**Background**

Walkers and first-time pilots want aerial pictures from something that travels in a coat pocket or day bag. We need a folding camera quadcopter drone for them. It sells at the cheap end of the market, so cost comes before picture quality.

The maker moulds small plastic housings and has its own toolroom. Its presses shoot one material at a time, and assembly is by hand at simple benches.

**Goals**

- Fly for 0.22 h on a charge, drawing 32 W on average from a 7.4 V supply.
- Give a full thrust of at least 1.8 times its weight, as reserve against gusts.
- Hold its position outdoors by satellite and near the ground by sight.
- Let the pilot tilt the camera in flight from level to straight down.
- Sense obstacles ahead, behind and on both sides. This unit is sold as an extra, so the owner must be able to fit and remove it without tools.
- Let the owner change the battery without tools.
- Fold and unfold by hand, with no more than 2.5 N at the end of each arm and no loose pieces.

**Constraints**

- Volume: 100,000 a year.
- Folded, with battery and obstacle unit fitted, it goes into a pouch of 165 x 110 x 85 mm.
- Mass ready to fly: under 250 g, the limit of the lightest drone class.
- It lands on level ground with the camera at any tilt.
- Any one foot takes 10 N straight up in a hard landing.
- The battery charges out of the craft, from a 5 V lead with a Micro-USB B plug.
- Use: outdoors in dry weather, 0 to 35 °C.
- No wires show outside.

# The design

Positions are in millimetres: x across, y toward the tail, z up from the floor.

**1. What the brief asks of the rotors**

I plan for 212 g. Each rotor then lifts 53 g in hover, or 0.52 N. With 120 mm rotors the disc area is 0.0113 m², and the ideal power is √(0.52³ / (2 × 1.225 × 0.0113)) = 2.25 W each, 9 W for four. That is 28 % of the allowed 32 W, which leaves room for the losses of small motors, blades and electronics.

Could smaller rotors avoid folding? Four in two rows in a 110 mm wide pouch can be 55 mm at most. Ideal power rises to 9 × 120/55 = 20 W, or about 70 W from the battery at the same efficiency. So the rotors stay at 120 mm and the arms fold.

**2. Folding on two levels**

Open, the rotor discs cover 307 x 278 mm. The front arms swing 105° back and the rear arms 128° forward.

- **All arms at one height:** folded arms would lie side by side. One more 8.6 mm arm on each flank takes the 99 mm width to 116 mm, too wide for the pouch.
- **Two levels (chosen):** the rear motors' bells end at z 22 and the front arms' undersides lie at z 28.5. The rear arms fold first, and the front arms close over them.

Rigid propellers lose too. A folded front motor lies at y 31, so a 60 mm blade would reach y 91 and make the craft 189 mm long. Each blade therefore swings on its own shouldered screw and gathers along its arm.

**3. Three shells, because there are two hinge levels**

A two-shell body has one seam, which would have to step down 22 mm between the front and rear hinges. I use three ABS shells. The front hinge posts stand on the chassis and the canopy closes them. The rear posts stand in the belly and the chassis closes them. Every post is 5 mm thick, with a spigot in the shell above and a screw through it.

**4. Holding the arms without a latch**

- **Lift:** full thrust is estimated at 110 g a rotor, 1.08 N. At a rear arm's 87 mm that is 94 N mm. Ribs over the eye and a hard seat under its heel, about 10.7 mm apart, carry it as 9 N each. The seat has 0.05 mm of play, so the motor rises about 0.4 mm before it bears.
- **Turning:** a motor's reaction is at most 20 N mm. A spring leaf on a cam and a squeezed rubber washer hold an estimated 150 N mm, so a locking pin with a release button would earn nothing.
- **Hand force:** 150 N mm gives way at 1.9 N on a front motor and 1.7 N on a rear one.

**5. Motors and blades**

Bought 1504 outrunners drive the rotors directly, with no gears to wear. A 0.7 g blade with its mass 28 mm out pulls 27 N at 11,200 rpm, so its screw is hardened steel. The blades are moulded in unfilled nylon, which fills a trailing edge of 0.4 mm.

**6. A tilting camera close to the ground**

The camera turns between two pods under the nose. Even if its 7 g all sat 11 mm off the axis, it would need 0.8 N mm; the 2 g servo is rated at 7. A stabilised gimbal would add motors and a controller to a cheap product.

The lower front edge comes lowest at 43° of tilt, 1.1 mm above the floor. Front skids reach down to 0.4 mm and touch first. Open, the craft stands on two legs under the front motors and two skids under the tail.

**7. Battery**

Two 1.3 Ah cells in series hold 9.6 Wh; the flight needs 32 × 0.22 = 7.0 Wh, or 73 %. Full throttle draws about 13.4 A, within the XT30 connector's 15 A; peaks of 20.6 A stay under its 30 A. The pack slides out rearward on unbroken rails. A thumb latch on top faces a finger lip below, so one pinch frees and pulls it. The cells sit well aft, to balance the camera and nose.

**8. A plug-on obstacle head**

Infrared emitters, not in the model yet, look out of four apertures. A receiver sits above a light-tight floor, so that it sees echoes and not the emitters. The head plugs into a four-pin socket, is keyed to go on one way, and is held by two sloped hooks that let go at an estimated 15 N.

**9. Wires through the hinges**

Three phase wires run inside each arm, round the hinge post in a groove, and up to the main board. They are soldered there under a bead of silicone, which saves twelve connector contacts. Signal plugs differ by number of ways; only head and flow sensor share a size, and their pins are alike.

**10. Making it at 100,000 a year**

- **Shells, arms, covers, camera, head and battery case:** ABS, injection moulded, with walls mostly 1.0 to 1.2 mm thick and about 1° of draft. The nose lamps face 45° outward, so with the canopy askew in its mould two square slides form them.
- **Windows:** single-material presses cannot mould them in, so they are polycarbonate panes, cut from sheet and glued. The lamp lenses are moulded in polycarbonate.
- **Detent leaves:** stamped from hard stainless strip.
- **Blade screws:** headed, thread-rolled and hardened.
- **Cell barrier:** die-cut foam.
- **Circuit boards:** FR4, with their parts reflowed.
- **Bought:** motors, servo, cells, camera, radio and sensor modules, connectors, washers and other screws.

**Assembly**

1. Screw motors into the arms, lay the wires and close the covers.
2. Close the camera round its module and servo; set it in its yoke and cement the pod caps.
3. Screw the main board into the chassis, with the battery plug's leads already soldered; add the yoke.
4. Fill the belly with modules, washers, rear arms and leaves. Start the wires, plug in the camera's flat cable, then screw it on.
5. Drop in the front washers, arms and leaves, and solder the phase wires.
6. Fit the GPS and the power button, connect the canopy's leads and screw it down.
7. Fit blades, battery and head. The battery case needs an ultrasonic bench welder, which the maker has yet to confirm.

**Service**

Blades, battery and head come off from outside. A new arm needs a soldering iron, and the camera is changed together with its yoke.

**Check against the brief**

| Target | Verdict |
|---|---|
| Pouch 165 x 110 x 85 mm | Met: 146 x 99 x 76 mm |
| Under 250 g | To be tested: 212 g by estimate |
| 0.22 h at 32 W, 7.4 V | To be tested, at 0 °C too: 7.0 of 9.6 Wh suffices warm, but cold cells give less and may have to grow |
| Thrust 1.8 times weight | To be tested; 440/212 = 2.1 by estimate |
| Position hold | GPS and downward flow sensor fitted; to be tested |
| Camera level to straight down | 0 to 90° is clear in the model; to be tested with cables and sleeve |
| Landing at any tilt | Met on a level floor, by 1.1 mm at rest and 0.5 mm when the legs give until the front skids touch |
| Obstacles on four sides, unit removable | Apertures and tool-free fit met; the emitters have still to be added and their range tested |
| Battery change without tools | Met: a thumb latch frees it |
| Folding force 2.5 N, no loose pieces | 1.9 N by estimate, to be tested; nothing comes off |
| 10 N on one foot | To be tested: a front hinge sees 10 × 79/10.7 = 74 N; the stress in its ribs and post has to be worked out |
| Micro-USB charging | Socket fitted; the charger circuit has still to be drawn and tested |
| Dry use, 0 to 35 °C | To be tested: the video module's heat sink runs 1.5 W × 25 K/W = 38 K above the air, or 73 °C at 35 °C; the module's limit has to be found |
| No wires outside | Missed in one place: the camera's cables cross an open 13 mm gap behind it, under the nose. A soft sleeve from hull to camera, which the model still lacks, must cover them before release; whether the servo still tilts the camera freely against it has to be tested |
| Low cost | Not costed; parts, moulds and labour are still to be priced |

**Trade-offs and open points**

- Grass or stones can touch the camera. This stays open: the pouch leaves 85 - 76 = 9 mm for longer legs and skids.
- The camera has no damper. Its mount should resonate near 260 Hz, above the rotors' 187 Hz but on the beat of their blades in hover, 2 × 187 × √(53/110) = 260 Hz. The yoke must be stiffened or softly mounted, and then measured.
- The camera's second lens is trim, with no sensor behind it, and must not be sold as one.
- Charging at 0.5 A takes at least 1.3/0.5 = 2.6 h.
- Most corners inside the belly and arms are sharp, and may crack first in a crash; they need radii before the moulds are cut.
- There is no stop button; the handset or excessive tilt cuts the motors, which must be proved before release.
- 52 screws make for much hand work.

design.py (build123d, millimetres) builds the pieces and their assembly, and ends with product, the parts list, where each made piece names the folder of its shop programs. Its other words: bodies: what moves as one, the first standing still; joins: how the copies of a body hold; joints: a tree, each at 0 in the pose drawn; stops: copies that meet at the end of a range; cables: drawn only; order: each copy with the way it comes from, and how far; show: about six seconds of the product at work; bends: pressed aside as the other moves; limbs: a latch, tab or flap that bends as part of its piece; yearly: how many are made in a year; spec: the ratings, loads, sizes and flows of such a product; drives: what moves each axis; balances: it walks, flies, swims or balances. Part 1 of 3:

FILE: design.py
"""Folding camera quadcopter. x is across (+x its left), y toward the tail, z up; the origin lies on the floor amid the rotors."""
import functools
import math
from typing import NamedTuple

from build123d import *


SIDES = (1, -1)  # left, right
WALL = 1.1  # of chassis and belly
COVE, RIB_COVE = 0.55, 0.3  # radius in the corners between walls, half a wall; at the roots of ribs and bosses
DRAFT, SLIGHT, SHUT_OFF = 1.0, 0.6, 3  # of walls; of ribs, bosses and bores; where the mould's halves meet
SCREW, PILOT, CLEAR, HEAD_ROOM, BOSS = 1.7, 1.36, 2.0, 3.6, 3.8  # shell screws and their holes
SMALL_SCREW, SMALL_PILOT, SMALL_CLEAR, SMALL_HEAD_ROOM, SMALL_BOSS = 1.4, 1.1, 1.7, 3.0, 3.0  # in arms and camera
SPIGOT_D, SPIGOT_H, SPIGOT_PLAY, TAIL_PLAY = 3.6, 0.9, 0.12, 0.45  # pilots that locate the shells on each other; the far pair has room for shrinkage

# Canopy
SKIN = 1.2  # its wall
SKIN_BASE = 33  # the lofts begin under its edge
DECK = [(-100, 44.9), (-83, 47.9), (-64, 50.0), (-46, 50.8), (-30, 50.9), (-18, 50.7), (-4, 49.8), (12, 48.2), (30, 45.4), (38, 42.0)]  # y, crown
DECK_HALF, DECK_CROWN = 16.5, 130  # half width, radius across
SHOULDER = [  # y, x at the deck, crest x, crest z, x at the base, fullness
    (-100, 12.1, 19.0, 45.6, 25.2, 0.76), (-90, 12.7, 20.5, 48.1, 27.3, 0.78), (-80, 13.1, 21.2, 50.1, 28.3, 0.78), (-66, 13.5, 21.0, 51.4, 28.7, 0.76),
    (-52, 13.8, 20.6, 51.6, 28.7, 0.76), (-36, 14.6, 19.8, 51.6, 28.3, 0.73), (-20, 14.7, 18.0, 51.3, 27.0, 0.66), (-5, 13.4, 16.3, 50.6, 25.0, 0.62),
    (3, 11.8, 15.2, 49.9, 23.4, 0.6), (13, 11.8, 15.0, 48.4, 21.8, 0.58)]
FIN = [(-4, 13.0, 18.8, 50.6, 25.0, 0.78), (10, 11.0, 18.0, 50.7, 23.7, 0.77), (22, 10.3, 17.2, 50.4, 22.9, 0.7), (38, 9.5, 16.0, 49.6, 22.1, 0.6)]
FIN_FRONT = [(-1, 32), (1.8, 43), (4.5, 47.4), (14, 52.2)]  # y, z of the scoop that each fin starts with
CANOPY_PLAN = [(0, -98.3, 150), (15.5, -97.7, 2), (33, -80.2), (33, 35.7)]  # nose, lamp corner and tail at the base
CANOPY_LEAN, NOSE_COVE = 5, 8  # of nose and tail; inside, between the nose and a lamp's wall
EDGE = [(-110, 37.6), (-64, 37.6), (-58, 40.6), (-38, 40.6), (-27, 41.2), (-16, 41.2), (5, 37.8), (33, 35.6), (60, 35.6)]  # y, z of the seam to the chassis
BROW, BROW_HALF = 40.7, 11.5  # arch over the camera
SCOOP = [(-1.2, 24), (-1.6, -3, 8), (3.2, -14.6, 4.2), (9.6, -8.4, 4), (9.6, 24)]  # hollow behind each fender, on its floor
SCOOP_AT, SCOOP_SLOPE, SCOOP_RISE = (20, -35, 49.9), 36, 3.5
DIAMOND = [(20.2, -24.5, 0.8), (19.9, -36, 1), (23.2, -45.4, 1.4), (26.9, -39, 1)]
DIAMOND_DEEP = 0.7
LAMP_AT, LAMP_OUT = (20.8, -91.2, 43.3), 45  # middle of the bezel, angle from straight ahead
BEZEL = [(-5.4, 5.2, 3.8, 2.6), (-3.4, 7.2, 5.3, 4.3), (-1.6, 8.3, 5.5, 5.55), (0.0, 8.25, 4.9, 5.45), (1.1, 7.1, 4.4, 5.1), (1.7, 5.3, 3.9, 4.2)]  # station, half width, above, below
BEZEL_FULL = (0.52, 0.7, 0.72, 0.6)  # of its corners: inner top, outer top, outer bottom, inner bottom
LENS_D, LENS_SEAT, LENS_T = 6.0, -0.3, 1.3
BUTTON_Y, BUTTON_D = -20.8, 7.4
NOSE_SCREW, TAIL_SCREW, CANOPY_SEAT = (13.6, -69), (11.5, 29.6), 38.5

# Obstacle head
COLLAR_PLAN = [(12, -58.8, 11.5), (12, -26.6, 7)]
COLLAR_SEAT, COLLAR_TOP = 49.2, 55.0
HOOK_X, HOOK_Y, HOOK_W, HOOK_T, BARB, BARB_ANGLE = 8.6, -42.5, 6, 0.95, 0.3, 35  # the sloped barbs let go at about 15 N
HOOK_CATCH = COLLAR_SEAT - SKIN
HOOK_BEND, HOOK_LEAN = 5, 3.5  # degrees; the hooks lean outward, so that the steel of their windows shuts at that angle
HEAD_KEYS = [(-9, 9), (9, 6)]  # from the hooks, width; unequal, so that the head goes on one way
HEADER, HEADER_PITCH, HEADER_PIN, HEADER_PINS, RECEPTACLE_H = (10.2, 2.5, 2.5), 2.54, 0.64, (5.8, 3.0), 5.0  # 2.54 header: body, pins and tails; its socket
HEADER_X = [(k - 1.5) * HEADER_PITCH for k in range(4)]
HEADER_Z = COLLAR_SEAT + 0.2
NECK_PLAN = [(9.8, -52.4, 5), (9.8, -30.6, 5)]
NECK_SCREWS = (-48.8, -36.2)
HEAD_HALF, HEAD_Z, HEAD_R = 10.9, (58.2, 74.6), 4.0
HEAD_FRONT, HEAD_SEAM, HEAD_BACK = -58.9, -52.8, -29.4
HEAD_MID = sum(HEAD_Z) / 2
PORT_Y, PORT_X, PORT_L, PORT_H, APERTURE = -44.8, 13.7, 12, 8.4, 3.4
DOME_Y, DOME_D, DOME_H, EYE_HOLE, EYE_HOLE_D = -44.5, 4.8, 1.8, (-4.3, -35.8), 4.8
RECEIVER_UNDER, RECEIVER_END = 1.36, 3.8
PANE_W, PANE_H, PANE_T, PANE_RING = 17.6, 11.6, 0.8, 5.0
HEAD_BOARD, HEAD_BOARD_Z = (18.8, 20.4), 63.4
BAFFLE_Z, BAFFLE_T, RECEIVER_WAY = 69.25, 1.4, (-7.0, -33.0)  # light-tight floor between emitters and receiver, and where its wires pass

# Chassis and belly
HULL_HALF, HULL_FRONT, HULL_BACK = 18.0, -58.8, 42.0
SEAM = 18.1  # between belly and chassis
BELLY_Z, BILGE_Z, BILGE_HALF = 4.3, 8.3, 14.6
ROOF = 28.4  # of the battery tunnel
TRAY_Z = 32.6  # underside of the tray that the canopy closes
FLOOR = TRAY_Z + WALL
TRAY_PLAN = [(12.4, -86.4, 2), (22.8, -79.5, 4), (24.6, -69), (27.0, -60), (27.2, -42), (23.7, -36), (23.3, -14), (20.6, 5), (20.2, 35.0, 2)]  # at its floor
TRAY_RIM = [(12.4, -96.6, 2), (28.0, -84.6, 4), (29.2, -69), (28.1, -60), (27.8, -42), (24.2, -36), (24.2, -14), (24.2, 5), (24.8, 35.0, 2)]  # at the height of the brow
WELL_Y = (-36.6, 33.8)  # sunk floor under the main board
SHELF = [(17, -62.4), (25.9, -62.4, 1.5), (26.7, -42.5, 3), (22, -38.5, 2), (17, -38.5)]
SHELF_Z = 30.0
LAMP_SILL = [(12.6, -90), (16.8, -93.8, 1), (26.5, -84.1, 2), (27.0, -74), (23, -74)]  # shuts the canopy under each lamp
EAR = [(14, 7.1), (29.9, 9.8, 1.6), (30.1, 23.6, 2), (17.4, 42.0), (14, 42.0)]
EAR_BLEND = [(17.4, 4.5), (17.95, 4.5), (18.2, 7.5, 2.4), (21.2, 8.35), (21.2, 9), (17.4, 9)]  # into the hull's flank
EAR_TOP, EAR_FALL, EAR_LOW = 25.5, 2.5, (8.0, 10.2)  # top and its slope; underside at the hull and at the tip
BELLY_SCREW, YOKE_SCREW = (13.8, -41.5), (11.8, -54.2)
DUCT = (16.9, 18.05, 7.2)  # of the rear motors' wires, walled off from the battery: from x, to x, length
FLANK_VENT, FLANK_RIM = (-30, -19, 19.3, 20.7), (1.0, 0.9)  # from y, to y, from z, to z; width and height of its rim
STOP_PAD = (21.2, 23.3, -36.5, -24)  # that a folded front arm rests on: from x, to x, from y, to y
CAMERA_NOTCH = (10, 8)  # in the hull's front, for the camera's cables
SKIDS = [(6.8, 22, 37, 0), (7.3, -52, -43, 0.4)]  # x, from y, to y, foot; the front pair carries the folded craft, and stops a landing before the camera does
FLOW_Y, FLOW_BODY = -46, 8.4  # downward lens
BOARD_SIZE, BOARD_Y, BOARD_Z, BOARD_T = (32, 61), -5.5, 33.0, 1.0  # main board
BOARD_HOLES = [(s * 12.8, y) for s in SIDES for y in (-27.2, 27.2)]
GPS_Y, GPS_Z, GPS_BODY = -74, 35.2, 16
VIDEO_Y, VIDEO_Z, VIDEO_SHIELD = -45.5, 11.2, (12, 1.5, 2.6)  # its shield: size, middle, top
VIDEO_HOLES = [(8, -8), (-8, 8), (8, 8), (-8, -8)]  # the first two take screws, the others pins
SINK, SINK_FINS, SINK_TAPE = (14, 14, 10), 6, 0.2  # on the video module
LAMP_BOARD, LAMP_BOARD_W = (9, 5.4), -4.6  # size, station behind the bezel
THIN_BOARD = 0.8
TAPE_T, CELL_TAPE = 0.5, 0.2
HEAD_BOARD_Y = -41.0
SWITCH_H, SWITCH_BODY, SWITCH_TRAVEL, PLUNGER_D, PLUNGER_GRIP = 9.5, 3.5, 0.25, 3.5, 3.0
BUTTON_Z = (BOARD_Z + BOARD_T + SWITCH_H, 49.0, 51.3)  # seat on the plunger, top of the flange, face
SOCKETS = {  # ways, x, y, turn; JST SH. Only head and flow take the same plug, and their pins are alike
    "GPS": (6, 0, -27.2, 0), "head": (4, 0, -32.7, 0), "video": (5, 8.7, -24.9, 90), "flow": (4, -8.7, -25.4, -90), "servo": (3, 8.7, -16.7, 90), "lamps": (2, -8.7, -17.2, -90)}
WAY_NAMES = {2: "Two-way", 3: "Three-way", 4: "Four-way", 5: "Five-way", 6: "Six-way"}
SOCKET_H, MATED_H = 4.25, 6.3
PHASE_X, PHASE_Y, PHASE_PITCH = 8.75, (-3.2, 10.0), 4.2  # solder holes of the front and rear motors, 8 from the wall for the iron
SUPPLY_PAD, AERIAL_PAD = (7.2, -33.4), (8.7, 23.2)
SUPPLY_D, SUPPLY_BOW, SUPPLY_TWIST = 1.9, 3.6, (17.5, 23.5, 29)  # 18 AWG pair, its slack to each side; heights of crossing, bow and crossing
LAMP_PADS, HEAD_PADS = [(-3.1, -1.2), (-3.1, 1.2)], [(x, -0.2) for x in (-3.6, -1.2, 1.2, 3.6)]  # on their boards
RECEIVER_PADS = [(-7.0, y) for y in (2.2, 4.6, 7.0)]  # on the head board
BEAD = (2.8, 2 * PHASE_PITCH + 3, 2.5)  # of adhesive over a motor's solder joints

# Battery
PACK_HALF, PACK_Y, PACK_Z, PACK_WALL = 15.4, (-23.0, 47.6), (8.6, 27.8), 1.0
PACK_MID = sum(PACK_Z) / 2
GUIDE_X, GUIDE_H = PACK_HALF + 0.3, 1.8  # unbroken rails along its four long edges
CELL, CELL_Y = (28, 58, 8.0), 17.0
TAB, TAB_X, TAB_SLOT = (4, 7, 0.15), 9.2, (4.8, 1.0)  # flat tabs run straight through plated slots in the board
TAB_SPOTS = [(s * TAB_X, way * (CELL[2] + CELL_TAPE) / 2) for way in (-1, 1) for s in SIDES]  # plus, middle, minus, middle
BARRIER, BARRIER_SLIT = (28, 15.4, 1.5), (4.6, 1.5)  # foam between the pouches and the board
PACK_BOARD, PACK_BOARD_Y, PACK_BOARD_T = (27.4, 16), -17.2, 1.2
THERMISTOR, THERMISTOR_X = (3.6, 18, 0.5), 9.4  # it lies on the upper cell
THERMISTOR_PADS = [(THERMISTOR_X + x, 6.5) for x in (-1, 1)]
POWER_W, POWER_H, POWER_PITCH, POWER_PIN, POWER_KEY = 10.2, 5.2, 5.0, 2.0, 1.5  # XT30 connector, with two cut corners as its key
SOCKET_BASE, SOCKET_NOSE, POWER_L, SHROUD, CUP_L = 4.7, 5.3, 9.0, 0.65, 3.0  # lengths of the XT30 socket and plug, the plug's wall and solder cups
POWER_GROOVE = (0.5, 1.4, 1.9)  # grip in each side of the plug: depth, width, middle from its back
POWER_DOWN, POWER_FLOAT = 3.6, 0.25  # under the pack's middle; play of the plug in its holder
POWER_Z = PACK_MID - POWER_DOWN
USB, USB_UP = (7.5, 2.5, 4.9), 5.35  # upright Micro-USB B socket, above the pack's middle
PACK_VENT = (-9.6, 1.4, 7)  # slot in the front wall: x, width, reach from the seam
LATCH_HALF, LATCH_Y, LATCH_Z, LATCH_T, LATCH_BARB = 6.5, (21, 45), 29.9, 1.75, 0.9
LATCH_RISE, LATCH_PRESS, LATCH_COVE = 0.6, 5.6, 0.8  # of the thumb pad; degrees; radius at the tongue's root
LIP, LIP_RIBS = (16, 1.5, 3.2), (43.2, 44.7)  # finger lip under the tail, opposite the latch, and the ribs before it


# Arms. Each is built along +x from its pivot, with z = 0 under the motor cup.
class Arm(NamedTuple):
    pivot: tuple  # x, y of the left one
    z: float
    heading: float  # open, from +x
    fold: float
    motor: tuple  # along and across the arm
    root: tuple  # outline from the trailing flank round the eye to the leading flank
    ramp: tuple  # where the underside drops from the root to the full depth
    crease: tuple  # where the ridge on top begins, at the two flanks
    screws: tuple  # of the cover
    slot: tuple  # the narrow way of the wires through the root, in the same order as its outline


FRONT = Arm((22.3, -46), 28.5, -22, 105, (78.4, -3.9), ((10, 0.4, 6), (2, 4.4), (-1, 0), (-1, -5.2), (8, -8.2, 5)), (16, 22), (11.5, 22.5), (30, 55, 75),
            ((14, -2.7), (8, -2.2, 3), (4.1, 1.3), (2.8, -2.4), (7.4, -4.7, 4), (14, -5.1)))
REAR = Arm((24, 17.6), 6.3, 39.5, -128, (86.6, 7.6), ((8, 11.9, 5), (0, 5), (-1, 0), (1.5, -4.9), (11.5, 3.3, 6)), (26, 34), (26, 17.5), (41, 71),
           ((24, 8.8), (9.6, 8.8, 5), (2.6, 2.9), (4.4, -0.3), (10.6, 6.4, 3), (24, 6.4)))
ARM_HALF, ARM_WALL, ROOT_Z, ARM_TOP, RIDGE, ARM_END = 4.3, 1.1, 5.5, 11.5, 1.0, 30  # its back slopes down to the cup
CUP_D, CUP_TOP, CUP_FLOOR = 18.5, 8.8, (4.0, 5.8)
COVER_SEAT = (1.3, 2.4)  # under the screw head, under the arm's boss
LEG_PLATE = 2.2  # the front cover's thickness in the cup
LEG_TOP, LEG_TIP = (1.8, 0.3, 6.2, 9.6), (0.8, 1.7, 3.4, 5.4)  # middle from the motor's axis, sizes
POST_D, EYE_R, EYE_LIFT = 5.0, 5.75, 0.3
GROOVE, GROOVE_H, SLOT_H = (3.5, 4.8), 4.7, 3.8  # wire way round the post, and its height in the root: room for three wires of 1.0
WIRE_D = 0.8  # 28 AWG, silicone
FENCE, FENCE_H = (3.77, 4.7), 1.7  # round the rubber washer, and floor of the wire way
HEEL, HEEL_PLAY = (6.0, 55), 0.05  # hard seat under the eye's inner rim, so that thrust cannot tip the arm: radius, half angle
THRUST_R, THRUST_RIBS = 5.0, (-50, 0, 50)  # what the top of the eye bears on
LEAF, LEAF_SPAN, LEAF_BEND = (17, 5.6, 0.3), 15, 1.2  # detent leaf of 35 N/mm, its inner radius
NOSE_ANGLE, NOSE_FLANK, NOSE_CLEAR = 40, 0.3, 0.05
NOSE_H = (2 * LEAF_BEND + LEAF[2]) * (1 - math.cos(math.radians(NOSE_ANGLE))) + NOSE_FLANK * math.sin(math.radians(NOSE_ANGLE))
CAM_R, CAM_END = 6.35, 0.8  # the cam lifts the leaf 0.55; its ends lie beside the nose, which presses the arm to its stop and, with the washer, holds 150 N mm
RING_D, RING_T, RING_SQUEEZE = 7.0, 2.0, 0.45  # rubber washer: 21 N of preload, 80 N mm of friction

# Motors and blades
BELL_D, MOTOR_H, BASE_D, BASE_H, STATOR_D, STACK, SHAFT_D = 17.8, 10.0, 15.4, 2.5, 15.0, 4.0, 2.0
MOTOR_HOLES = [(5 * math.cos(a), 5 * math.sin(a)) for a in (0, 2 * math.pi / 3, -2 * math.pi / 3)]  # M2 on a circle of 10
MOTOR_BEARING, MOTOR_BEARING_Z = (5, 1.5), (1.2, 5.6)
BLADE_PIVOT, ROTOR_R = 4.9, 60
HUB_D, HUB_H, HUB_SEAT = 5.9, 4.7, 3.4
PIN_HEAD, PIN_SHOULDER, PIN_THREAD = (4.0, 1.2), (3.0, 3.55), 2.5
PIN_RELIEF, PIN_HOLE = 0.45, 2.65  # counterbore and tapped boss in the bell
BLADE = [  # radius, leading edge, its height, trailing edge, its height, thickness
    (6, 2.0, 3.7, -2.2, 2.4, 1.8), (10, 3.7, 4.5, -3.9, 1.5, 1.7), (16, 5.2, 5.3, -6.5, 0.8, 1.5), (24, 4.9, 5.3, -8.8, 0.9, 1.35),
    (34, 4.0, 5.1, -9.3, 1.5, 1.25), (45, 2.6, 4.8, -8.3, 2.3, 1.1), (54, 1.1, 4.5, -6.3, 3.0, 0.9), (61, -0.1, 4.3, -4.0, 3.6, 0.7)]
BLADE_EDGE, BLADE_CAMBER, BLADE_SWING = 0.4, 0.04, (-129, 133)  # thickness of the trailing edge, camber of the NACA section
ROTORS = {  # arm, side, turn of the bell, swing of its two blades, 1 if it runs anticlockwise
    "front left": (FRONT, 1, 68.5, (0, 0), -1), "front right": (FRONT, -1, 110.5, (0, 0), 1),
    "rear left": (REAR, 1, 126.7, (5.5, -5.5), 1), "rear right": (REAR, -1, 54, (-5, 5), -1)}

# Camera. It is built about its tilt axis.
TILT_Y, TILT_Z = -78.8, 17.0
CAMERA_FACE = [(8.3, -12.2, 1.4), (9.0, -1.6), (11.4, 14.0, 2)]  # x, z at the seam
CAMERA_FRONT, CAMERA_BACK, CAMERA_WALL = -10.9, 6.6, 1.1
HOOD_FLOOR, HOOD_BAR = -7.2, -1.6
LENSES = [(4.6, 10.0, 7.4), (-6.5, 6.8, 4.7)]  # height, ring, glass
BARREL_D, BARREL_END, JOURNAL_D = 13.2, 15.7, 6.0
CAMERA_SCREW, CAMERA_DOWEL, DOWEL_D = (5.3, -9.1), (8.7, 11.3), 1.3  # x, z
CAMERA_MODULE, RIBBON_W, RIBBON_X = 8.5, 6.0, -0.9  # its square board and flat cable
CAMERA_WAY = (9.4, -6.1, -2.1)  # in the back, for the flat cable beside the servo's lead and plug: width, from z, to z
POD_D, POD_X, CAP_D, CAP_DOME, CAP_GRIP = 17.0, (16.0, 22.3), 14.0, 2.9, 2.4
POD_HOLE_D, POD_HOLE_UP = 3.0, 33
YOKE_Z, YOKE_CORNER, YOKE_BAR = (10.8, 19.6), (21.8, -62.6), (-63.4, -59.4)
YOKE_HOLE = (19.4, -63.9)
YOKE_POST = [(13.2, -62.9), (15.6, -65.1, 0.6), (16.9, -65.1, 0.8), (16.9, -60), (15.5, -60), (15.5, -63), (14.2, -61.8)]  # it rises to the tray
LUG_W, LUG_H, LUG_SEAT = 5.8, 5.1, 1.4  # two channels that belly and chassis clamp, and what is left under a screw's head
SERVO, SERVO_SHAFT, SERVO_BOSS, SPLINE = (12.4, 8, 16), 4, 2.0, (3.4, 3.0, 2.8, 12)  # 2 g servo: case, shaft from its end, gear boss; tips, length, roots and teeth of its spline


# ---------------------------------------------------------------- forms

SIDE_VIEW = Plane.YZ  # (y, z), at x
END_VIEW = Plane(origin=(0, 0, 0), x_dir=(1, 0, 0), z_dir=(0, -1, 0))  # (x, z), at -y
CUT = Mode.SUBTRACT
UP, DOWN, AFT, FORE = [0, 0, 1], [0, 0, -1], [0, 1, 0], [0, -1, 0]


def slope(degrees):
    return math.tan(math.radians(degrees))


def turned(point, degrees, about=(0, 0)):
    c, s = math.cos(math.radians(degrees)), math.sin(math.radians(degrees))
    return about[0] + c * point[0] - s * point[1], about[1] + s * point[0] + c * point[1]


def both(half):
    """A symmetric outline from its corners at x >= 0."""
    return [*half, *[(-c[0], *c[1:]) for c in reversed(half) if c[0]]]


def flipped(corners, side):
    return [(side * c[0], *c[1:]) for c in corners]


def oblong(x0, x1, y0, y1, r=0):
    return [(x0, y0, r), (x1, y0, r), (x1, y1, r), (x0, y1, r)]


def outline(corners, at=0.0, grow=0.0, plane=Plane.XY):
    """The face through corners (x, y, radius), moved outward by grow, at a height over the plane."""
    spots = [Vector(c[0], c[1], at) for c in corners]
    hand = math.copysign(1, sum(a.cross(b).Z for a, b in zip(spots, spots[1:] + spots[:1])))
    bends = []
    for k, here in enumerate(spots):
        come, go = (here - spots[k - 1]).normalized(), (spots[(k + 1) % len(spots)] - here).normalized()
        here = here + (come + go).cross(Vector(0, 0, hand)) * (grow / (1 + come.dot(go)))
        r = corners[k][2] if len(corners[k]) > 2 else 0
        if r:
            r, half = max(r + grow * math.copysign(1, hand * come.cross(go).Z), 0.2), math.acos(come.dot(go)) / 2
            bends.append([here - come * (r * math.tan(half)), here + (go - come).normalized() * (r / math.cos(half) - r), here + go * (r * math.tan(half))])
        else:
            bends.append([here])
    edges = []
    for bend, after in zip(bends, bends[1:] + bends[:1]):
        edges += [Edge.make_three_point_arc(*bend)] if len(bend) == 3 else []
        edges.append(Edge.make_line(bend[-1], after[0]))
    return plane * Face(Wire(edges))


def prism(corners, start, end, draft=DRAFT, grow=0.0, plane=Plane.XY):
    """An outline drawn from start to end, narrowing by the draft."""
    first = outline(corners, start, grow, plane)
    if not draft:
        return Solid.extrude(first, plane.z_dir * (end - start))
    return Solid.make_loft([first.outer_wire(), outline(corners, end, grow - abs(end - start) * slope(draft), plane).outer_wire()], ruled=True)


def stack(corners, levels, plane=Plane.XY):
    """An outline through levels (height, grow): chamfers and double draft."""
    return Solid.make_loft([outline(corners, at, grow, plane).outer_wire() for at, grow in levels], ruled=True)


def peg(at, d, start, end, draft=SLIGHT, plane=Plane.XY):
    """A boss or core pin, d across at start, narrowing toward end."""
    foot = Plane(origin=plane.from_local_coords((*at, start)), x_dir=plane.x_dir, z_dir=plane.z_dir * math.copysign(1, end - start))
    long = abs(end - start)
    return Solid.make_cone(d / 2, d / 2 - long * slope(draft), long, foot) if draft else Solid.make_cylinder(d / 2, long, foot)


def block(x0, x1, y0, y1, z0, z1):
    return Solid.make_box(abs(x1 - x0), abs(y1 - y0), abs(z1 - z0), Plane((min(x0, x1), min(y0, y1), min(z0, z1))))


def between(rows, at):
    """The row at a station, on curves that pass through the given rows and never overshoot them."""
    rates = [[(v - u) / (b[0] - a[0]) for u, v in zip(a, b)] for a, b in zip(rows, rows[1:])]
    slopes = [rates[0], *([2 * p * q / (p + q) if p * q > 0 else 0 for p, q in zip(a, b)] for a, b in zip(rates, rates[1:])), rates[-1]]
    k = max(0, min(len(rows) - 2, sum(r[0] <= at for r in rows) - 1))
    h = rows[k + 1][0] - rows[k][0]
    t = (at - rows[k][0]) / h
    return [(1 + 2 * t) * (1 - t) ** 2 * a + t * (1 - t) ** 2 * h * p + t * t * (3 - 2 * t) * b + t * t * (t - 1) * h * q
            for a, b, p, q in zip(rows[k], rows[k + 1], slopes[k], slopes[k + 1])]


def lofted(rows, section, count):
    """A smooth solid through sections at even steps."""
    return Solid.make_loft([section(*between(rows, rows[0][0] + (rows[-1][0] - rows[0][0]) * k / (count - 1))) for k in range(count)])


def closed(*runs):
    """A wire of Bezier curves through these control points, joined by straight lines."""
    edges = []
    for run, after in zip(runs, runs[1:] + runs[:1]):
        edges += [Edge.make_bezier(*run)] if len(run) > 1 else []
        edges += [Edge.make_line(run[-1], after[0])] if math.dist(run[-1], after[0]) > 1e-6 else []
    return Wire(edges)


def pair(solid):
    return [solid, solid.mirror(Plane.YZ)]


def spots(at):
    return [(s * at[0], at[1]) for s in SIDES]


def square(size, y=0.0, r=0):
    return oblong(-size / 2, size / 2, y - size / 2, y + size / 2, r)


def dished(room, way, r=COVE):
    """A room with a radius all round its floor, which lies toward way."""
    return room.fillet(r, room.faces().sort_by(Axis((0, 0, 0), way))[-1].edges())


def inside_corners(part, *boxes):
    """The sharp inside corners that lie wholly in one of these boxes (x0, x1, y0, y1, z0, z1), or in its mirror image across the craft."""
    within = lambda p, x0, x1, y0, y1, z0, z1: x0 <= abs(p.X) <= x1 and y0 <= p.Y <= y1 and z0 <= p.Z <= z1
    normals, corners = {}, ShapeList()
    for face in part.faces():
        for edge in face.edges():
            middle = edge @ 0.5
            if any(within(middle, *box) and within(edge @ 0, *box) and within(edge @ 1, *box) for box in boxes):
                normal = face.normal_at(middle)
                if normals.setdefault(edge, normal).cross(normal).dot(edge % 0.5) > 0.5:
                    corners.append(edge)
    return corners


def foot_of(at, reach, z):
    """The box round the root of a boss or post."""
    return at[0] - reach, at[0] + reach, at[1] - reach, at[1] + reach, z - 0.1, z + 0.1


def coves(builder, r, *boxes):
    """Rounds the inside corners in these boxes."""
    builder.part = builder.part.fillet(r, inside_corners(builder.part, *boxes))


def fence(plan, foot, top, plane=Plane.XY):
    """A low wall round a module, which clocks it."""
    return prism(plan, foot, top, DRAFT, 1.2, plane) - prism(plan, foot, top, -DRAFT, 0.06, plane)


def spigot_hole(at, mouth, floor, play=SPIGOT_PLAY):
    """It takes a spigot, with a lead-in."""
    way, d = math.copysign(1, floor - mouth), SPIGOT_D + play
    return peg(at, d, mouth - way, floor, 0) + peg(at, d + 0.6, mouth - way * 0.05, mouth + way * 0.3, 45)


# ---------------------------------------------------------------- canopy

def deck_height(x, y):
    return between(DECK, y)[1] - x * x / (2 * DECK_CROWN)


def deck_body(wall):
    def section(y, z):
        x, sag = DECK_HALF - wall, (DECK_HALF - wall) ** 2 / (2 * DECK_CROWN)
        return closed([(-x, y, z - wall - sag), (0, y, z - wall + sag), (x, y, z - wall - sag)], [(x, y, SKIN_BASE - 2 - wall)], [(-x, y, SKIN_BASE - 2 - wall)])
    return lofted(DECK, section, 15)


def shoulder_body(rows, wall, count):
    """A fender or fin: it rises out of the deck to a crest and rolls over into the flank."""
    def section(y, inner, crest, top, outer, full):
        foot, top, inner, outer = deck_height(inner, y) - wall, top - wall, inner + 0.6 * wall, outer - wall
        rise, high = top - foot, top - SKIN_BASE
        return closed([(inner - 0.7, y, foot - 1), (inner + 0.5, y, foot + 0.6 * min(rise, 3) + 0.3), (inner + 0.4 * (crest - inner), y, top), (crest, y, top)],
                      [(crest, y, top), (crest + full * (outer - crest), y, top), (outer - 0.06 * full * high, y, SKIN_BASE + full * high), (outer, y, SKIN_BASE)],
                      [(inner - 0.7, y, SKIN_BASE)])
    return lofted(rows, section, count)


def scoop_plane(down):
    """The floor of the scoop, which slopes outward and rises toward the tail."""
    across = Vector(1, 0, -slope(SCOOP_SLOPE))
    return Plane(origin=SCOOP_AT, x_dir=across, z_dir=across.cross(Vector(0, 1, slope(SCOOP_RISE)))).offset(-down)


def under_edge(lift=0.0):
    """All that lies under the seam between canopy and chassis."""
    return prism([*[(y, z + lift) for y, z in EDGE], (EDGE[-1][0], -20), (EDGE[0][0], -20)], -60, 60, 0, plane=SIDE_VIEW)


def lamp_plane(side):
    out = math.radians(LAMP_OUT)
    return Plane(origin=(side * LAMP_AT[0], *LAMP_AT[1:]), x_dir=(math.cos(out), side * math.sin(out), 0), z_dir=(side * math.sin(out), -math.cos(out), 0))


def ovals(rows, plane):
    return Solid.make_loft([Wire([Edge.make_ellipse(a, b, plane.offset(w))]) for w, a, b in rows], True)


def bezel():
    """The housing of the left lamp."""
    def section(w, half, above, below):
        quarters = [((x, 0, w), (x, full * z, w), (full * x, z, w), (0, z, w)) for (x, z), full in zip(((-half, above), (half, above), (half, -below), (-half, -below)), BEZEL_FULL)]
        return lamp_plane(1) * closed(quarters[0], quarters[1][::-1], quarters[2], quarters[3][::-1])
    return Solid.make_loft([section(*row) for row in BEZEL])


@functools.cache
def canopy_body(wall):
    """The canopy as one solid, or with a wall the room inside it."""
    start = [(y + wall, z - 0.6 * wall) for y, z in FIN_FRONT]
    fin = shoulder_body(FIN, wall, 7) - prism([*start, (-10, start[-1][1]), (-10, start[0][1])], 0, 40, 0, plane=SIDE_VIEW)
    fender = shoulder_body(SHOULDER, wall, 17)
    fender -= prism(SCOOP, 0, 6, -SCOOP_SLOPE - 4, 0.3 * wall, scoop_plane(1.42 * wall))
    if not wall:
        fender -= prism(DIAMOND, 53, 42, 3, 0.3) & prism(SCOOP, 0, 6, 0, 4, scoop_plane(DIAMOND_DEEP))
    nose, (*corner, r), *flank = CANOPY_PLAN
    with BuildPart() as body:
        add(deck_body(wall))
        add(pair(fender.solid()))
        add(pair(fin.solid()))
        add(prism(both([nose, (*corner, r + (NOSE_COVE - r) * wall / SKIN), *flank]), SKIN_BASE + 0.5, 60, CANOPY_LEAN, -wall), mode=Mode.INTERSECT)
        if wall == SKIN:  # the room's corners behind nose and tail
            ends = [edge for face in body.faces(Select.LAST) if abs(face.normal_at().Z - math.sin(math.radians(CANOPY_LEAN))) < 0.005 and abs(face.normal_at().Y) > 0.5 for edge in face.edges()]
            fillet([edge for edge in ends if ends.count(edge) == 1 and edge.center().Z > SKIN_BASE + 1], COVE)
        add(prism(both(COLLAR_PLAN), COLLAR_SEAT - wall, 56, -1, 0.2 + 0.8 * wall), mode=CUT)  # flat seat of the head
    return body.part


def leaf_x(arm):
    """The back of the detent leaf."""
    return arm.pivot[0] - EYE_R - NOSE_CLEAR - NOSE_H - LEAF[2]


def thrust_pads(arm, top):
    """The bosses over both hinge posts, with ribs on the side where the thrust lifts the eye.."""
    foot = arm.z + ARM_TOP
    ribs = [prism([turned(p, angle, arm.pivot) for p in oblong(1.5, THRUST_R, -0.55, 0.55)], foot, top, -SLIGHT) for angle in THRUST_RIBS]
    return pair(peg(arm.pivot, POST_D + 0.8, foot, top, -SLIGHT).fuse(*ribs))


def post_holes(arm):
    foot = arm.z + ARM_TOP
    return [spigot_hole(p, foot, foot + SPIGOT_H + 0.1) for p in spots(arm.pivot)]


def brow_arch():
    return prism(both([(BROW_HALF + 9, 36), (BROW_HALF + 3, BROW, 3)]), 92.6, 102, 0, plane=END_VIEW)


def light_way(side):
    return peg((0, 0), LENS_D - 1.4, -2.6, 2, 0, lamp_plane(side))


def header_plan():
    return oblong(-HEADER[0] / 2, HEADER[0] / 2, HOOK_Y - HEADER[1] / 2, HOOK_Y + HEADER[1] / 2)


def key_plan(y, wide):
    return oblong(-wide / 2, wide / 2, HOOK_Y + y - 0.7, HOOK_Y + y + 0.7)


def make_canopy():
    thrust = FRONT.z + ARM_TOP
    seats = [(p, CANOPY_SEAT) for p in spots(NOSE_SCREW) + spots(TAIL_SCREW)] + [(p, thrust) for p in spots(FRONT.pivot)]
    bosses = [peg(p, SPIGOT_D, foot, 56, -SLIGHT) for p, foot in seats if foot != thrust] + thrust_pads(FRONT, 56)
    keepers = [rib for way in (1, -1) for y in [FRONT.pivot[1] + way * (LEAF_SPAN / 2 + 0.5)]  # they keep the detent leaves down
               for rib in pair(prism(oblong(leaf_x(FRONT) - 1.2, leaf_x(FRONT) + 1.4, y - 0.6, y + 0.6), thrust, 56, -SLIGHT))]
    pads = pair(prism([turned((u, -w), LAMP_OUT, LAMP_AT) for u, w, _ in oblong(-1.6, 1.6, LAMP_BOARD_W - 1.2, LAMP_BOARD_W - 0.06)], LAMP_AT[2] - LAMP_BOARD[1] / 2, 56, -SLIGHT))  # behind the lamp boards
    cradle = fence(header_plan(), HOOK_CATCH + 0.5, HOOK_CATCH - 3.5)  # of the head's socket
    with BuildPart() as canopy:
        add(canopy_body(0))
        add(brow_arch(), mode=CUT)
        add(pair(bezel()))
        add([canopy_body(SKIN).cut(*bosses, *keepers, *pads, cradle), under_edge().cut(*bosses, *keepers)], mode=CUT)
        under_seat = inside_corners(canopy.part, (0, COLLAR_PLAN[0][0] + SKIN + 0.1, COLLAR_PLAN[0][1] - SKIN - 0.1, COLLAR_PLAN[1][1] + SKIN + 0.1, HOOK_CATCH - 0.1, COLLAR_SEAT + 1))
        fillet([edge for edge in under_seat if abs(edge.center().Z - COLLAR_SEAT) > 0.001 and not prism(header_plan(), 40, 50, 0, 0.5).is_inside(edge.center())], RIB_COVE)
        add([peg(p, PILOT, foot - 1, foot + 5.4, 0) for p, foot in seats] + post_holes(FRONT), mode=CUT)
        add([ovals([(LENS_SEAT + LENS_T - 0.3, 3.3, 3.15), (1.9, 4.8, 3.55)], lamp_plane(s)) for s in SIDES], mode=CUT)
        add([peg((0, 0), LENS_D, LENS_SEAT, 3, 0, lamp_plane(s)) for s in SIDES] + [light_way(s) for s in SIDES], mode=CUT)
        # ways for the head's hooks, keys and pins
        add(pair(prism(oblong(HOOK_X - HOOK_T - 0.6, HOOK_X, HOOK_Y - HOOK_W / 2, HOOK_Y + HOOK_W / 2), 47, 52, 0, 0.1)), mode=CUT)
        add([prism(key_plan(*key), 47, 52, 0, 0.12) for key in HEAD_KEYS], mode=CUT)
        add(stack(oblong(HEADER_X[0], HEADER_X[-1], HOOK_Y - 0.1, HOOK_Y + 0.1), [(47, 0.55), (COLLAR_SEAT - 0.4, 0.55), (COLLAR_SEAT + 0.1, 1.0)]), mode=CUT)
        add([peg((0, BUTTON_Y), BUTTON_D + 0.5, 48, 53, 0), peg((0, BUTTON_Y), BUTTON_D + 2.3, BUTTON_Z[1], BUTTON_Z[1] + 1, 45)], mode=CUT)
    return canopy.part


def make_lamp_lens():
    with BuildPart() as lens:
        with BuildSketch(Plane.XZ):
            with BuildLine():
                rim = Polyline((0, LENS_T + 0.5), (0, 0), (LENS_D / 2 - 0.2, 0), (LENS_D / 2 - 0.04, 0.25), (LENS_D / 2 - 0.04, LENS_T))
                TangentArc(rim @ 0, rim @ 1, tangent=(1, 0))
            make_face()
        revolve(axis=Axis.Z)
    return lens.part


# ---------------------------------------------------------------- arms

def arm_place(arm, side, folded=False):
    heading = arm.heading + arm.fold * folded
    return Location((side * arm.pivot[0], arm.pivot[1], arm.z), (0, 0, heading if side > 0 else 180 - heading))


def on_arm(arm, point, folded=False):
    """A point of the left arm, in the plan of the craft."""
    return turned(point, arm.heading + arm.fold * folded, arm.pivot)


def arm_plan(arm):
    return [*arm.root, (arm.motor[0], arm.motor[1] - ARM_HALF), (arm.motor[0], arm.motor[1] + ARM_HALF)]


def under_arm(arm, lift=0.0):
    """All that lies under the arm's lower edge."""
    a, b = (u + 0.4 * lift for u in arm.ramp)
    return prism([(-40, ROOT_Z + lift), (a, ROOT_Z + lift), (b, lift), (130, lift), (130, -60), (-40, -60)], -50, 50, 0, plane=END_VIEW)


def ridge_plan(arm):
    return [(arm.crease[0], arm.motor[1] - ARM_HALF), *arm_plan(arm)[-2:], (arm.crease[1], arm.motor[1] + ARM_HALF)]


def wire_exit(arm):
    """It faces the hull when the arm is half folded."""
    return 180 - arm.heading - arm.fold / 2


def detent_cam(arm):
    """A raised stretch of the eye's rim. The leaf's nose drops off one end when the arm is open, and off the other when it is folded."""
    ends = [(180 - arm.heading, -math.copysign(1, arm.fold)), (180 - arm.heading - arm.fold, math.copysign(1, arm.fold))]
    corner = math.sqrt(CAM_R ** 2 - CAM_END ** 2)
    first, last = ([turned((corner + d, way * (CAM_END + d)), facing) for d in (-1, 2)] for facing, way in ends)
    sector = prism([*first, turned((2 * CAM_R, 0), wire_exit(arm)), *last[::-1]], ROOT_Z - 1, ARM_TOP, SLIGHT, 0.03)
    return peg((0, 0), 2 * CAM_R + 0.08, ROOT_Z - 1, ARM_TOP) & sector


def arm_room(arm, clear=0.0):
    """The channel under the arm. It narrows to a slot in the root, which bears the loads of the stops."""
    trail, lead = (arm.motor[1] + way * (ARM_HALF - ARM_WALL) for way in (1, -1))
    wide, roof = arm.ramp[1] + 2, ROOT_Z + SLOT_H
    channel = prism([(wide, trail), *arm.slot, (wide, lead), (arm.motor[0], lead), (arm.motor[0], trail)], -1, ARM_TOP - ARM_WALL, DRAFT, -clear)
    return channel - prism([(-9, roof), (min(arm.crease), roof), (max(arm.crease), ARM_TOP), (-9, ARM_TOP)], -30, 30, 0, plane=END_VIEW)


def lead_way(arm):
    return prism(oblong(arm.motor[0] - 11.5, arm.motor[0] - 5.2, arm.motor[1] - 1.9, arm.motor[1] + 1.9), 2, CUP_TOP - 1, 3)


def arm_shell(arm):
    middle, ridge = arm.motor[1], ridge_plan(arm)
    with BuildPart() as shell:
        add(prism(arm_plan(arm), -1, ARM_TOP))
        crown = [(ridge[0][0] + 5, ridge[0][1] + 2.4), (ridge[1][0], ridge[1][1] + 2.4), (ridge[2][0], ridge[2][1] - 1.2), (ridge[3][0] + 2, ridge[3][1] - 1.2)]
        flank = [[p + 0.42 * (q - p) for p, q in zip(a, b)] for a, b in zip(ridge, crown)]
        loft([outline(ridge, ARM_TOP, -0.35), outline(flank, ARM_TOP + 0.72 * RIDGE, -0.1), outline(crown, ARM_TOP + RIDGE)])
        add(peg((0, 0), 2 * EYE_R + 0.1, ROOT_Z - 1, ARM_TOP))
        add(detent_cam(arm))
        add(peg(arm.motor, BELL_D + 1.2, CUP_TOP, 20, -ARM_END), mode=CUT)
        add(peg(arm.motor, CUP_D + 0.04, -1, CUP_TOP, DRAFT))
        add(arm_room(arm) - peg(arm.motor, BELL_D + 3.2, CUP_FLOOR[0], 20, -1) - peg(arm.motor, BELL_D + 3.1, CUP_TOP - 0.6, 20, -ARM_END)
            - peg((0, 0), 2 * GROOVE[1] + 0.6, ROOT_Z + GROOVE_H, 20, -1), mode=CUT)
        add([peg(arm.motor, CUP_D - 2 * ARM_WALL + 0.05, -1, ARM_WALL, 1.5), peg(arm.motor, CUP_D - 2 * ARM_WALL - 0.8, 0, CUP_FLOOR[0], DRAFT)], mode=CUT)
        add(peg(arm.motor, BASE_D + 0.6, CUP_FLOOR[1], CUP_TOP + 1, -1), mode=CUT)  # motor seat, its holes and the way of its leads
        add([peg((arm.motor[0] + x, middle + y), 2.3, 3, 7, 0) for x, y in MOTOR_HOLES] + [peg(arm.motor, 3.2, 3, 7, 0)], mode=CUT)
        add(lead_way(arm), mode=CUT)
        for u in arm.screws:
            add(peg((u, middle), SMALL_BOSS, COVER_SEAT[1], ARM_TOP if u < arm.motor[0] - CUP_D / 2 else CUP_FLOOR[0] + 0.5, -SLIGHT))
            add([peg((u, middle), SMALL_PILOT, 0, COVER_SEAT[1] + 3.6, 0), peg((u, middle), SMALL_PILOT, COVER_SEAT[1] + 3.6, ARM_TOP - 2.5, DRAFT)], mode=CUT)
        add(peg((0, 0), 2 * GROOVE[1] + 0.1, ROOT_Z - 1, ROOT_Z + GROOVE_H), mode=CUT)  # the eye: wire groove, sleeve and wire exit
        add(peg((0, 0), 2 * GROOVE[0] - 0.06, ROOT_Z - EYE_LIFT + RING_T - RING_SQUEEZE, ARM_TOP - 0.5, -SLIGHT))
        add(peg((0, 0), POST_D + 0.16, ROOT_Z - 1, ARM_TOP + 1), mode=CUT)
        way = [turned((r, 0), wire_exit(arm) + a) for r, angles in ((GROOVE[0] + 0.06, (-27, -9, 9, 27)), (GROOVE[1] - 0.03, (25, 8, -8, -25))) for a in angles]
        add(prism(way, ROOT_Z + GROOVE_H - 0.5, ARM_TOP + 1, 0), mode=CUT)
        add(under_arm(arm), mode=CUT)
    return shell.part


def leg_levels(grow, depth):
    """Sections of the leg at each of these depths under the cup."""
    rows = [(0, *LEG_TOP), (FRONT.z, *LEG_TIP)]
    sections = []
    for down in depth:
        _, x, y, a, b = (p + (q - p) * down / FRONT.z for p, q in zip(*rows))
        x, y = FRONT.motor[0] + x, FRONT.motor[1] + y
        sections.append(outline(oblong(x - a / 2, x + a / 2, y - b / 2, y + b / 2, 1.5), -down, grow))
    return sections


def cover_end(arm):
    """A flat that leaves room for the gate's vestige."""
    return arm.motor[0] + CUP_D / 2 - ARM_WALL - 0.5


def arm_cover(arm):
    """Sunk between the arm's walls."""
    with BuildPart() as cover:
        add(arm_room(arm, 0.12))
        add(peg(arm.motor, CUP_D - 2 * ARM_WALL - 0.24, -1, 2, 0))
        add(under_arm(arm, ARM_WALL), mode=Mode.INTERSECT)
        add([under_arm(arm), peg((0, 0), 2 * EYE_R + 0.6, 0, 20, 0), block(cover_end(arm), 130, -30, 30, -2, 3)], mode=CUT)
        if arm is FRONT:
            add(peg(arm.motor, CUP_D - 2 * ARM_WALL - 1.6, 0.5, LEG_PLATE, 3))
        add([peg((u, arm.motor[1]), SMALL_HEAD_ROOM + 2.1, 0.5, COVER_SEAT[1]) for u in arm.screws])
        add([peg((u, arm.motor[1]), SMALL_HEAD_ROOM, -1, COVER_SEAT[0], 0) for u in arm.screws], mode=CUT)
        add([peg((u, arm.motor[1]), SMALL_CLEAR, 0, 4, 0) for u in arm.screws], mode=CUT)
        if arm is FRONT:
            loft([*leg_levels(0, (-0.5, FRONT.z - 0.7)), *leg_levels(-0.6, [FRONT.z])], ruled=True)
            loft(leg_levels(-ARM_WALL, (-3, FRONT.z - 4)), ruled=True, mode=CUT)
    return cover.part


def handed(part):
    with BuildPart() as other:
        add(part.mirror(Plane.XZ))
    return other.part


@functools.cache
def make_front_arm_left():
    return arm_shell(FRONT)


def make_front_arm_right():
    return handed(make_front_arm_left())


@functools.cache
def make_rear_arm_left():
    return arm_shell(REAR)


def make_rear_arm_right():
    return handed(make_rear_arm_left())


@functools.cache
def make_front_cover_left():
    return arm_cover(FRONT)


def make_front_cover_right():
    return handed(make_front_cover_left())


@functools.cache
def make_rear_cover_left():
    return arm_cover(REAR)


def make_rear_cover_right():
    return handed(make_rear_cover_left())


def make_detent_leaf():
    """Straight along x, with a nose toward +z. It is drawn unloaded, 0.25 into the end of the cam."""
    long, wide, thick = LEAF
    r = LEAF_BEND + thick / 2
    nose = 2 * r * math.sin(math.radians(NOSE_ANGLE)) + NOSE_FLANK * math.cos(math.radians(NOSE_ANGLE))
    with BuildPart() as leaf:
        with BuildSketch(Plane.XZ):
            with BuildLine():
                for off in (-thick / 2, thick / 2):
                    run = Line((-long / 2, thick / 2 + off), (-nose, thick / 2 + off))
                    for angle, straight in ((NOSE_ANGLE, NOSE_FLANK), (-2 * NOSE_ANGLE, NOSE_FLANK), (NOSE_ANGLE, long / 2 - nose)):
                        bend = JernArc(run @ 1, run % 1, r - off * math.copysign(1, angle), angle)
                        run = Line(bend @ 1, bend @ 1 + bend % 1 * straight)
                for end in (-long / 2, long / 2):
                    Line((end, 0), (end, thick))
            make_face()
        extrude(amount=wide / 2, both=True)
    return leaf.part


def make_friction_ring():
    """Drawn as sold; the arm's sleeve squeezes it."""
    with BuildPart() as ring:
        with BuildSketch():
            Circle(RING_D / 2)
            Circle(POST_D / 2, mode=CUT)
        extrude(amount=RING_T)
    return ring.part


# ---------------------------------------------------------------- motors and blades

def make_motor_base():
    with BuildPart() as base:
        with BuildSketch():
            Circle(BASE_D / 2)
            with PolarLocations(BASE_D / 2, 3, 60):
                Circle(3, mode=CUT)  # air, and the leads' way out
            with Locations(*MOTOR_HOLES):
                Circle(1, mode=CUT)
        extrude(amount=BASE_H)
        add(peg((0, 0), MOTOR_BEARING[0] + 1, 0, MOTOR_BEARING_Z[1] + MOTOR_BEARING[1], 0))
        add(peg((0, 0), SHAFT_D + 1.8, 0, MOTOR_H, 0), mode=CUT)
        add([peg((0, 0), MOTOR_BEARING[0], 0, MOTOR_BEARING_Z[0] + MOTOR_BEARING[1], 0), peg((0, 0), MOTOR_BEARING[0], MOTOR_BEARING_Z[1], MOTOR_H, 0)], mode=CUT)
    return base.part

def make_motor_stator():
    """Nine wound teeth."""
    with BuildPart() as stator:
        with BuildSketch(Plane.XY.offset(BASE_H + 0.45)):
            Circle(STATOR_D / 2)
            Circle(STATOR_D / 2 - 0.7, mode=CUT)
            with PolarLocations(STATOR_D / 2, 9, 20):
                Rectangle(3, 1.1, mode=CUT)
            Circle(MOTOR_BEARING[0] / 2 + 1.3)
        extrude(amount=STACK)
        with BuildSketch(Plane.XY.offset(BASE_H + 0.15)):
            with PolarLocations(5.2, 9):
                Rectangle(3.4, 2.3)
        extrude(amount=STACK + 0.35)
        add(peg((0, 0), MOTOR_BEARING[0] + 1, 0, MOTOR_H, 0), mode=CUT)
    return stator.part


def make_motor_bearing():
    with BuildPart() as bearing:
        with BuildSketch():
            Circle(MOTOR_BEARING[0] / 2)
            Circle(SHAFT_D / 2 + 0.02, mode=CUT)
        extrude(amount=MOTOR_BEARING[1])
    return bearing.part


def make_motor_bell():
    """The bright spoked top with its shaft and clip."""
    with BuildPart() as bell:
        with BuildSketch(Plane.XY.offset(MOTOR_H - 1.3)):
            Circle(BELL_D / 2)
            Circle(BELL_D / 2 - 1.3, mode=CUT)
            Circle(1.9)
            for angle in (62, 118):
                Rectangle(BELL_D - 1, 0.9, rotation=angle)
        extrude(amount=1.3)
        chamfer(bell.faces().sort_by(Axis.Z)[-1].outer_wire().edges(), 0.4)
        add(block(1 - BELL_D / 2, BELL_D / 2 - 1, -1.1, 1.1, MOTOR_H - 1.3, MOTOR_H - 0.5))
        add([peg(p, 4.2, MOTOR_H - PIN_HOLE, MOTOR_H, 0) for p in spots((BLADE_PIVOT, 0))])
        add([peg(p, d, MOTOR_H - deep, MOTOR_H, 0) for p in spots((BLADE_PIVOT, 0)) for d, deep in ((2, PIN_HOLE), (2.1, PIN_RELIEF))], mode=CUT)
        add([peg((0, 0), SHAFT_D, 0.3, MOTOR_H + 0.3, 0), peg((0, 0), 3.2, 0.7, MOTOR_BEARING_Z[0] - 0.03, 0)])
        add(peg((0, 0), 3.2, MOTOR_BEARING_Z[1] + MOTOR_BEARING[1], MOTOR_H - 1, 0))
    return bell.part


def make_motor_can():
    """The dark flux ring with twelve magnets."""
    with BuildPart() as can:
        with BuildSketch(Plane.XY.offset(CUP_TOP - CUP_FLOOR[1] + 0.35)):
            Circle(BELL_D / 2)
            Circle(BELL_D / 2 - 0.5, mode=CUT)
        extrude(amount=MOTOR_H - 1.3 - (CUP_TOP - CUP_FLOOR[1] + 0.35))
        with BuildSketch(Plane.XY.offset(CUP_TOP - CUP_FLOOR[1] + 0.35)):
            with PolarLocations(STATOR_D / 2 + 0.6, 12):
                Rectangle(0.8, 3.2)
        extrude(amount=STACK)
    return can.part


def camber_point(t, radius, lead, lead_z, trail, trail_z, up=0.0):
    """At the share t of the chord, behind the leading edge."""
    return radius - BLADE_PIVOT, lead + (trail - lead) * t, lead_z + (trail_z - lead_z) * t + 4 * BLADE_CAMBER * (lead - trail) * t * (1 - t) + up


def blade_section(*row):
    """A four-digit NACA section with a round nose, from the trailing edge over the back and under the face."""
    half = lambda t: 5 * (row[-1] - 0.3 * BLADE_EDGE) * (0.2969 * math.sqrt(t) - 0.126 * t - 0.3516 * t ** 2 + 0.2843 * t ** 3 - 0.1036 * t ** 4) + t * BLADE_EDGE / 2
    steps = [k / 6 for k in range(-6, 7)]
    skin = [camber_point(s * s, *row[:-1], math.copysign(half(s * s), -s)) for s in steps]
    return Wire([Edge.make_spline(skin, parameters=steps), Edge.make_line(skin[-1], skin[0])])


@functools.cache
def make_blade_ccw():
    """Along +x from its pivot, leading edge toward +y; pitch about 66 mm."""
    tip = ROTOR_R - BLADE_PIVOT
    with BuildPart() as blade:
        add(lofted(BLADE, blade_section, 14))
        add(prism([(tip + 0.3, 2), (tip - 1.2, -4.9, 2), (tip - 7, -9), (tip + 9, -9), (tip + 9, 2)], -2, 9, 0), mode=CUT)
        with BuildSketch(Plane.XZ):
            Polygon((0, 0), (HUB_D / 2 - 0.4, 0), (HUB_D / 2, HUB_SEAT - 0.45), (HUB_D / 2 - 0.05, HUB_H - 0.3), (HUB_D / 2 - 0.3, HUB_H), (0, HUB_H), align=None)
        revolve(axis=Axis.Z)
        add([peg((0, 0), PIN_SHOULDER[0] + 0.2, -1, 9, 0), peg((0, 0), PIN_HEAD[0] + 0.2, HUB_SEAT, 9, 0)], mode=CUT)
    return blade.part


def make_blade_cw():
    return handed(make_blade_ccw())


def cross(span, arm):
    return [turned(p, a) for a in (0, 90, 180, 270) for p in ((span / 2, -arm / 2), (span / 2, arm / 2), (arm / 2, arm / 2))]


PIN_CROSS, PIN_CROSS_DEEP = cross(2.6, 0.55), 0.7


def make_blade_screw():
    """Its shoulder seats on the bell at z = 0, so that the blade stays free."""
    top = PIN_SHOULDER[1] + PIN_HEAD[1]
    with BuildPart() as screw:
        with BuildSketch(Plane.XZ):
            Polygon((0, -PIN_THREAD), (0.8, -PIN_THREAD), (1, 0.2 - PIN_THREAD), (1, 0), (PIN_SHOULDER[0] / 2, 0), (PIN_SHOULDER[0] / 2, PIN_SHOULDER[1]),
                    (PIN_HEAD[0] / 2, PIN_SHOULDER[1]), (PIN_HEAD[0] / 2, top - 0.25), (PIN_HEAD[0] / 2 - 0.25, top), (0, top), align=None)
        revolve(axis=Axis.Z)
        extrude(outline(PIN_CROSS, top), amount=PIN_CROSS_DEEP, dir=(0, 0, -1), mode=CUT)
    return screw.part


# ---------------------------------------------------------------- chassis and belly

HULL_PLAN = both([(HULL_HALF, HULL_FRONT, 3), (HULL_HALF, HULL_BACK)])
PLUG_Y = (PACK_BOARD_Y - SOCKET_BASE - 0.2 - POWER_L, PACK_BOARD_Y - SOCKET_BASE - 0.2)


def arm_pocket(arm):
    """The room that an arm's root sweeps; its two ends are the stops."""
    lean = ROOT_Z * slope(DRAFT)
    trail, lead = arm.motor[1] + ARM_HALF - lean, arm.motor[1] - ARM_HALF + lean
    if arm is FRONT:
        return [on_arm(arm, (2, lead)), on_arm(arm, (24, lead)), (50, arm.pivot[1]), on_arm(arm, (30, trail), True), on_arm(arm, (12, trail), True), on_arm(arm, (6, trail + 2.4), True)]
    return [on_arm(arm, (2.6, -5), True), on_arm(arm, (arm.root[-1][0], lead), True), on_arm(arm, (20, lead), True), (50, arm.pivot[1]),
            on_arm(arm, (22, trail)), on_arm(arm, (7, trail)), arm.pivot]


def leaf_seats(arm, side, floor):
    """Two pocketed posts that carry the ends of a detent leaf: the posts, the pockets.."""
    x, top, foot = leaf_x(arm), arm.z + ARM_TOP - 0.1, arm.z + ROOT_Z + 0.1
    posts, pockets = [], []
    for way in (1, -1):
        y = lambda d: arm.pivot[1] + way * d
        posts.append(prism(flipped(oblong(x - 1.1, x + 2.15, y(LEAF_SPAN / 2), y(LEAF[0] / 2 + 1.25)), side), floor - 0.5, top, SLIGHT))
        pockets.append(prism(flipped(oblong(x, x + 1.0, y(LEAF_SPAN / 2 - 1), y(LEAF[0] / 2 + 0.1)), side), foot, top + 1, -SLIGHT))
    return posts, pockets


def hinge_post(arm, side):
    """With its spigot, the fence round its washer and the heel's seat.."""
    floor, top, (outer, half) = arm.z + ROOT_Z - EYE_LIFT, arm.z + ARM_TOP, HEEL
    sector = [arm.pivot, *[turned((2 * outer, 0), arm.heading + 180 + angle, arm.pivot) for angle in (-half, 0, half)]]
    at = (side * arm.pivot[0], arm.pivot[1])
    with BuildPart() as post:
        add(peg(at, 2 * outer, floor - 0.5, floor + EYE_LIFT - HEEL_PLAY, 0) & prism(flipped(sector, side), floor - 1, floor + 1, 0))
        add(peg(at, 2 * FENCE[1] + 0.06, floor - 0.5, floor + FENCE_H, DRAFT))
        add(peg(at, 2 * FENCE[0] - 0.06, floor, top, -DRAFT), mode=CUT)
        add(peg(at, POST_D, floor - 0.5, top, SLIGHT))
        add([peg(at, SPIGOT_D, top, top + SPIGOT_H - 0.3, 0), peg(at, SPIGOT_D, top + SPIGOT_H - 0.3, top + SPIGOT_H, 30)])
    return post.part.solid()


def guide_rail(root, face, inner):
    """The left rail in a corner of the battery's tunnel: a ledge at the height face, and a cheek with a lead-in at the mouth.."""
    way, wall, mouth = math.copysign(1, face - root), HULL_HALF - WALL / 2, HULL_BACK - 0.8
    cheek = [(GUIDE_X, PACK_Y[0] - 0.5), (GUIDE_X, mouth - 4), (GUIDE_X + 0.7, mouth), (wall, mouth), (wall, PACK_Y[0] - 0.5)]
    rail = (prism(oblong(inner, wall, PACK_Y[0] - 0.5, mouth), root, face, 0) + prism(cheek, root, face + way * GUIDE_H, 0)).solid()
    return rail.fillet(COVE, inside_corners(rail, (inner, wall, PACK_Y[0] - 1, HULL_BACK, face - 0.1, face + 0.1)))


def plug_holder():
    """Two cheeks on braces hang from the tunnel's roof. Their ribs lie in the plug's grooves and take the pack's push and pull;
    a wedge fits the plug's cut corner, so that it goes in one way. The plug floats, and the belly shuts it in.."""
    half, front, back = POWER_W / 2 + POWER_FLOAT, PLUG_Y[0] + 0.8, PACK_Y[0] - 0.4
    low, high, rib = POWER_Z - POWER_H / 2, POWER_Z + POWER_H / 2 + POWER_FLOAT, PLUG_Y[0] + POWER_GROOVE[2]
    wall, room = HULL_HALF - WALL / 2, lambda x0, x1, y0, y1, top: prism(oblong(x0, x1, y0, y1, COVE + 0.15), low - 0.1, top, SLIGHT, 0.03)
    with BuildPart() as holder:
        add(prism(oblong(-wall, wall, front, back), low, ROOF + 0.3, -SLIGHT, -0.03))
        add([room(-half, half, front + 1.6, back - 0.9, ROOF + 1), room(-half, half, front - 1, back + 1, high)], mode=CUT)
        add(pair(room(half + 1.2, wall + 1, front + 0.9, back - 0.9, ROOF + 1)) + pair(room(half + 1.2, wall + 1, front - 1, back + 1, SEAM + 0.5)), mode=CUT)
        add(pair(stack(oblong(half - POWER_GROOVE[0] - 0.1, half + 0.5, rib - 0.55, rib + 0.55), [(low, -0.3), (low + 0.7, -0.05), (high + 0.5, 0)])))
        add(prism([(-half - 0.5, high + 0.5), (POWER_KEY - half + 0.3, high + 0.5), (-half - 0.5, high - POWER_KEY - 0.3)], -back + 0.15, -back + 1.05, 0, plane=END_VIEW))
    return holder.part


def duct_plan():
    return oblong(*DUCT[:2], REAR.pivot[1] - DUCT[2] / 2, REAR.pivot[1] + DUCT[2] / 2, 0.4)


def flank_vent():
    return prism(oblong(*FLANK_VENT, 0.3), HULL_HALF - WALL - 0.2, HULL_HALF + 2, -DRAFT, plane=SIDE_VIEW)


def tunnel_plan(inset):
    return both([(HULL_HALF - inset, HULL_FRONT + inset, 3 - inset), (HULL_HALF - inset, HULL_BACK + 2)])


def tray_body(wall):
    """The flaring tray under the canopy, or with a wall its room."""
    plan = lambda z: both([(*(p + (q - p) * (z - 0.6 * wall - TRAY_Z) / (BROW - TRAY_Z) for p, q in zip(a[:2], b)), *a[2:]) for a, b in zip(TRAY_PLAN, TRAY_RIM)])
    return Solid.make_loft([outline(plan(z), z, -wall).outer_wire() for z in (TRAY_Z + wall, BROW + 0.8 + wall)], ruled=True)


def under_brow():
    return prism(both([(BROW_HALF, 30), (BROW_HALF - 1.2, BROW - 0.05)]), 88, 110, 0, plane=END_VIEW)


def behind_tray():
    return prism(oblong(-60, 60, WELL_Y[1] + WALL + 0.14, 80), ROOF + WALL, 70, -DRAFT)


def board_well(floor=ROOF + WALL):
    return prism(oblong(WALL - HULL_HALF, HULL_HALF - WALL, *WELL_Y, 1), floor, FLOOR + 3, -DRAFT, (floor - FLOOR) * slope(DRAFT))
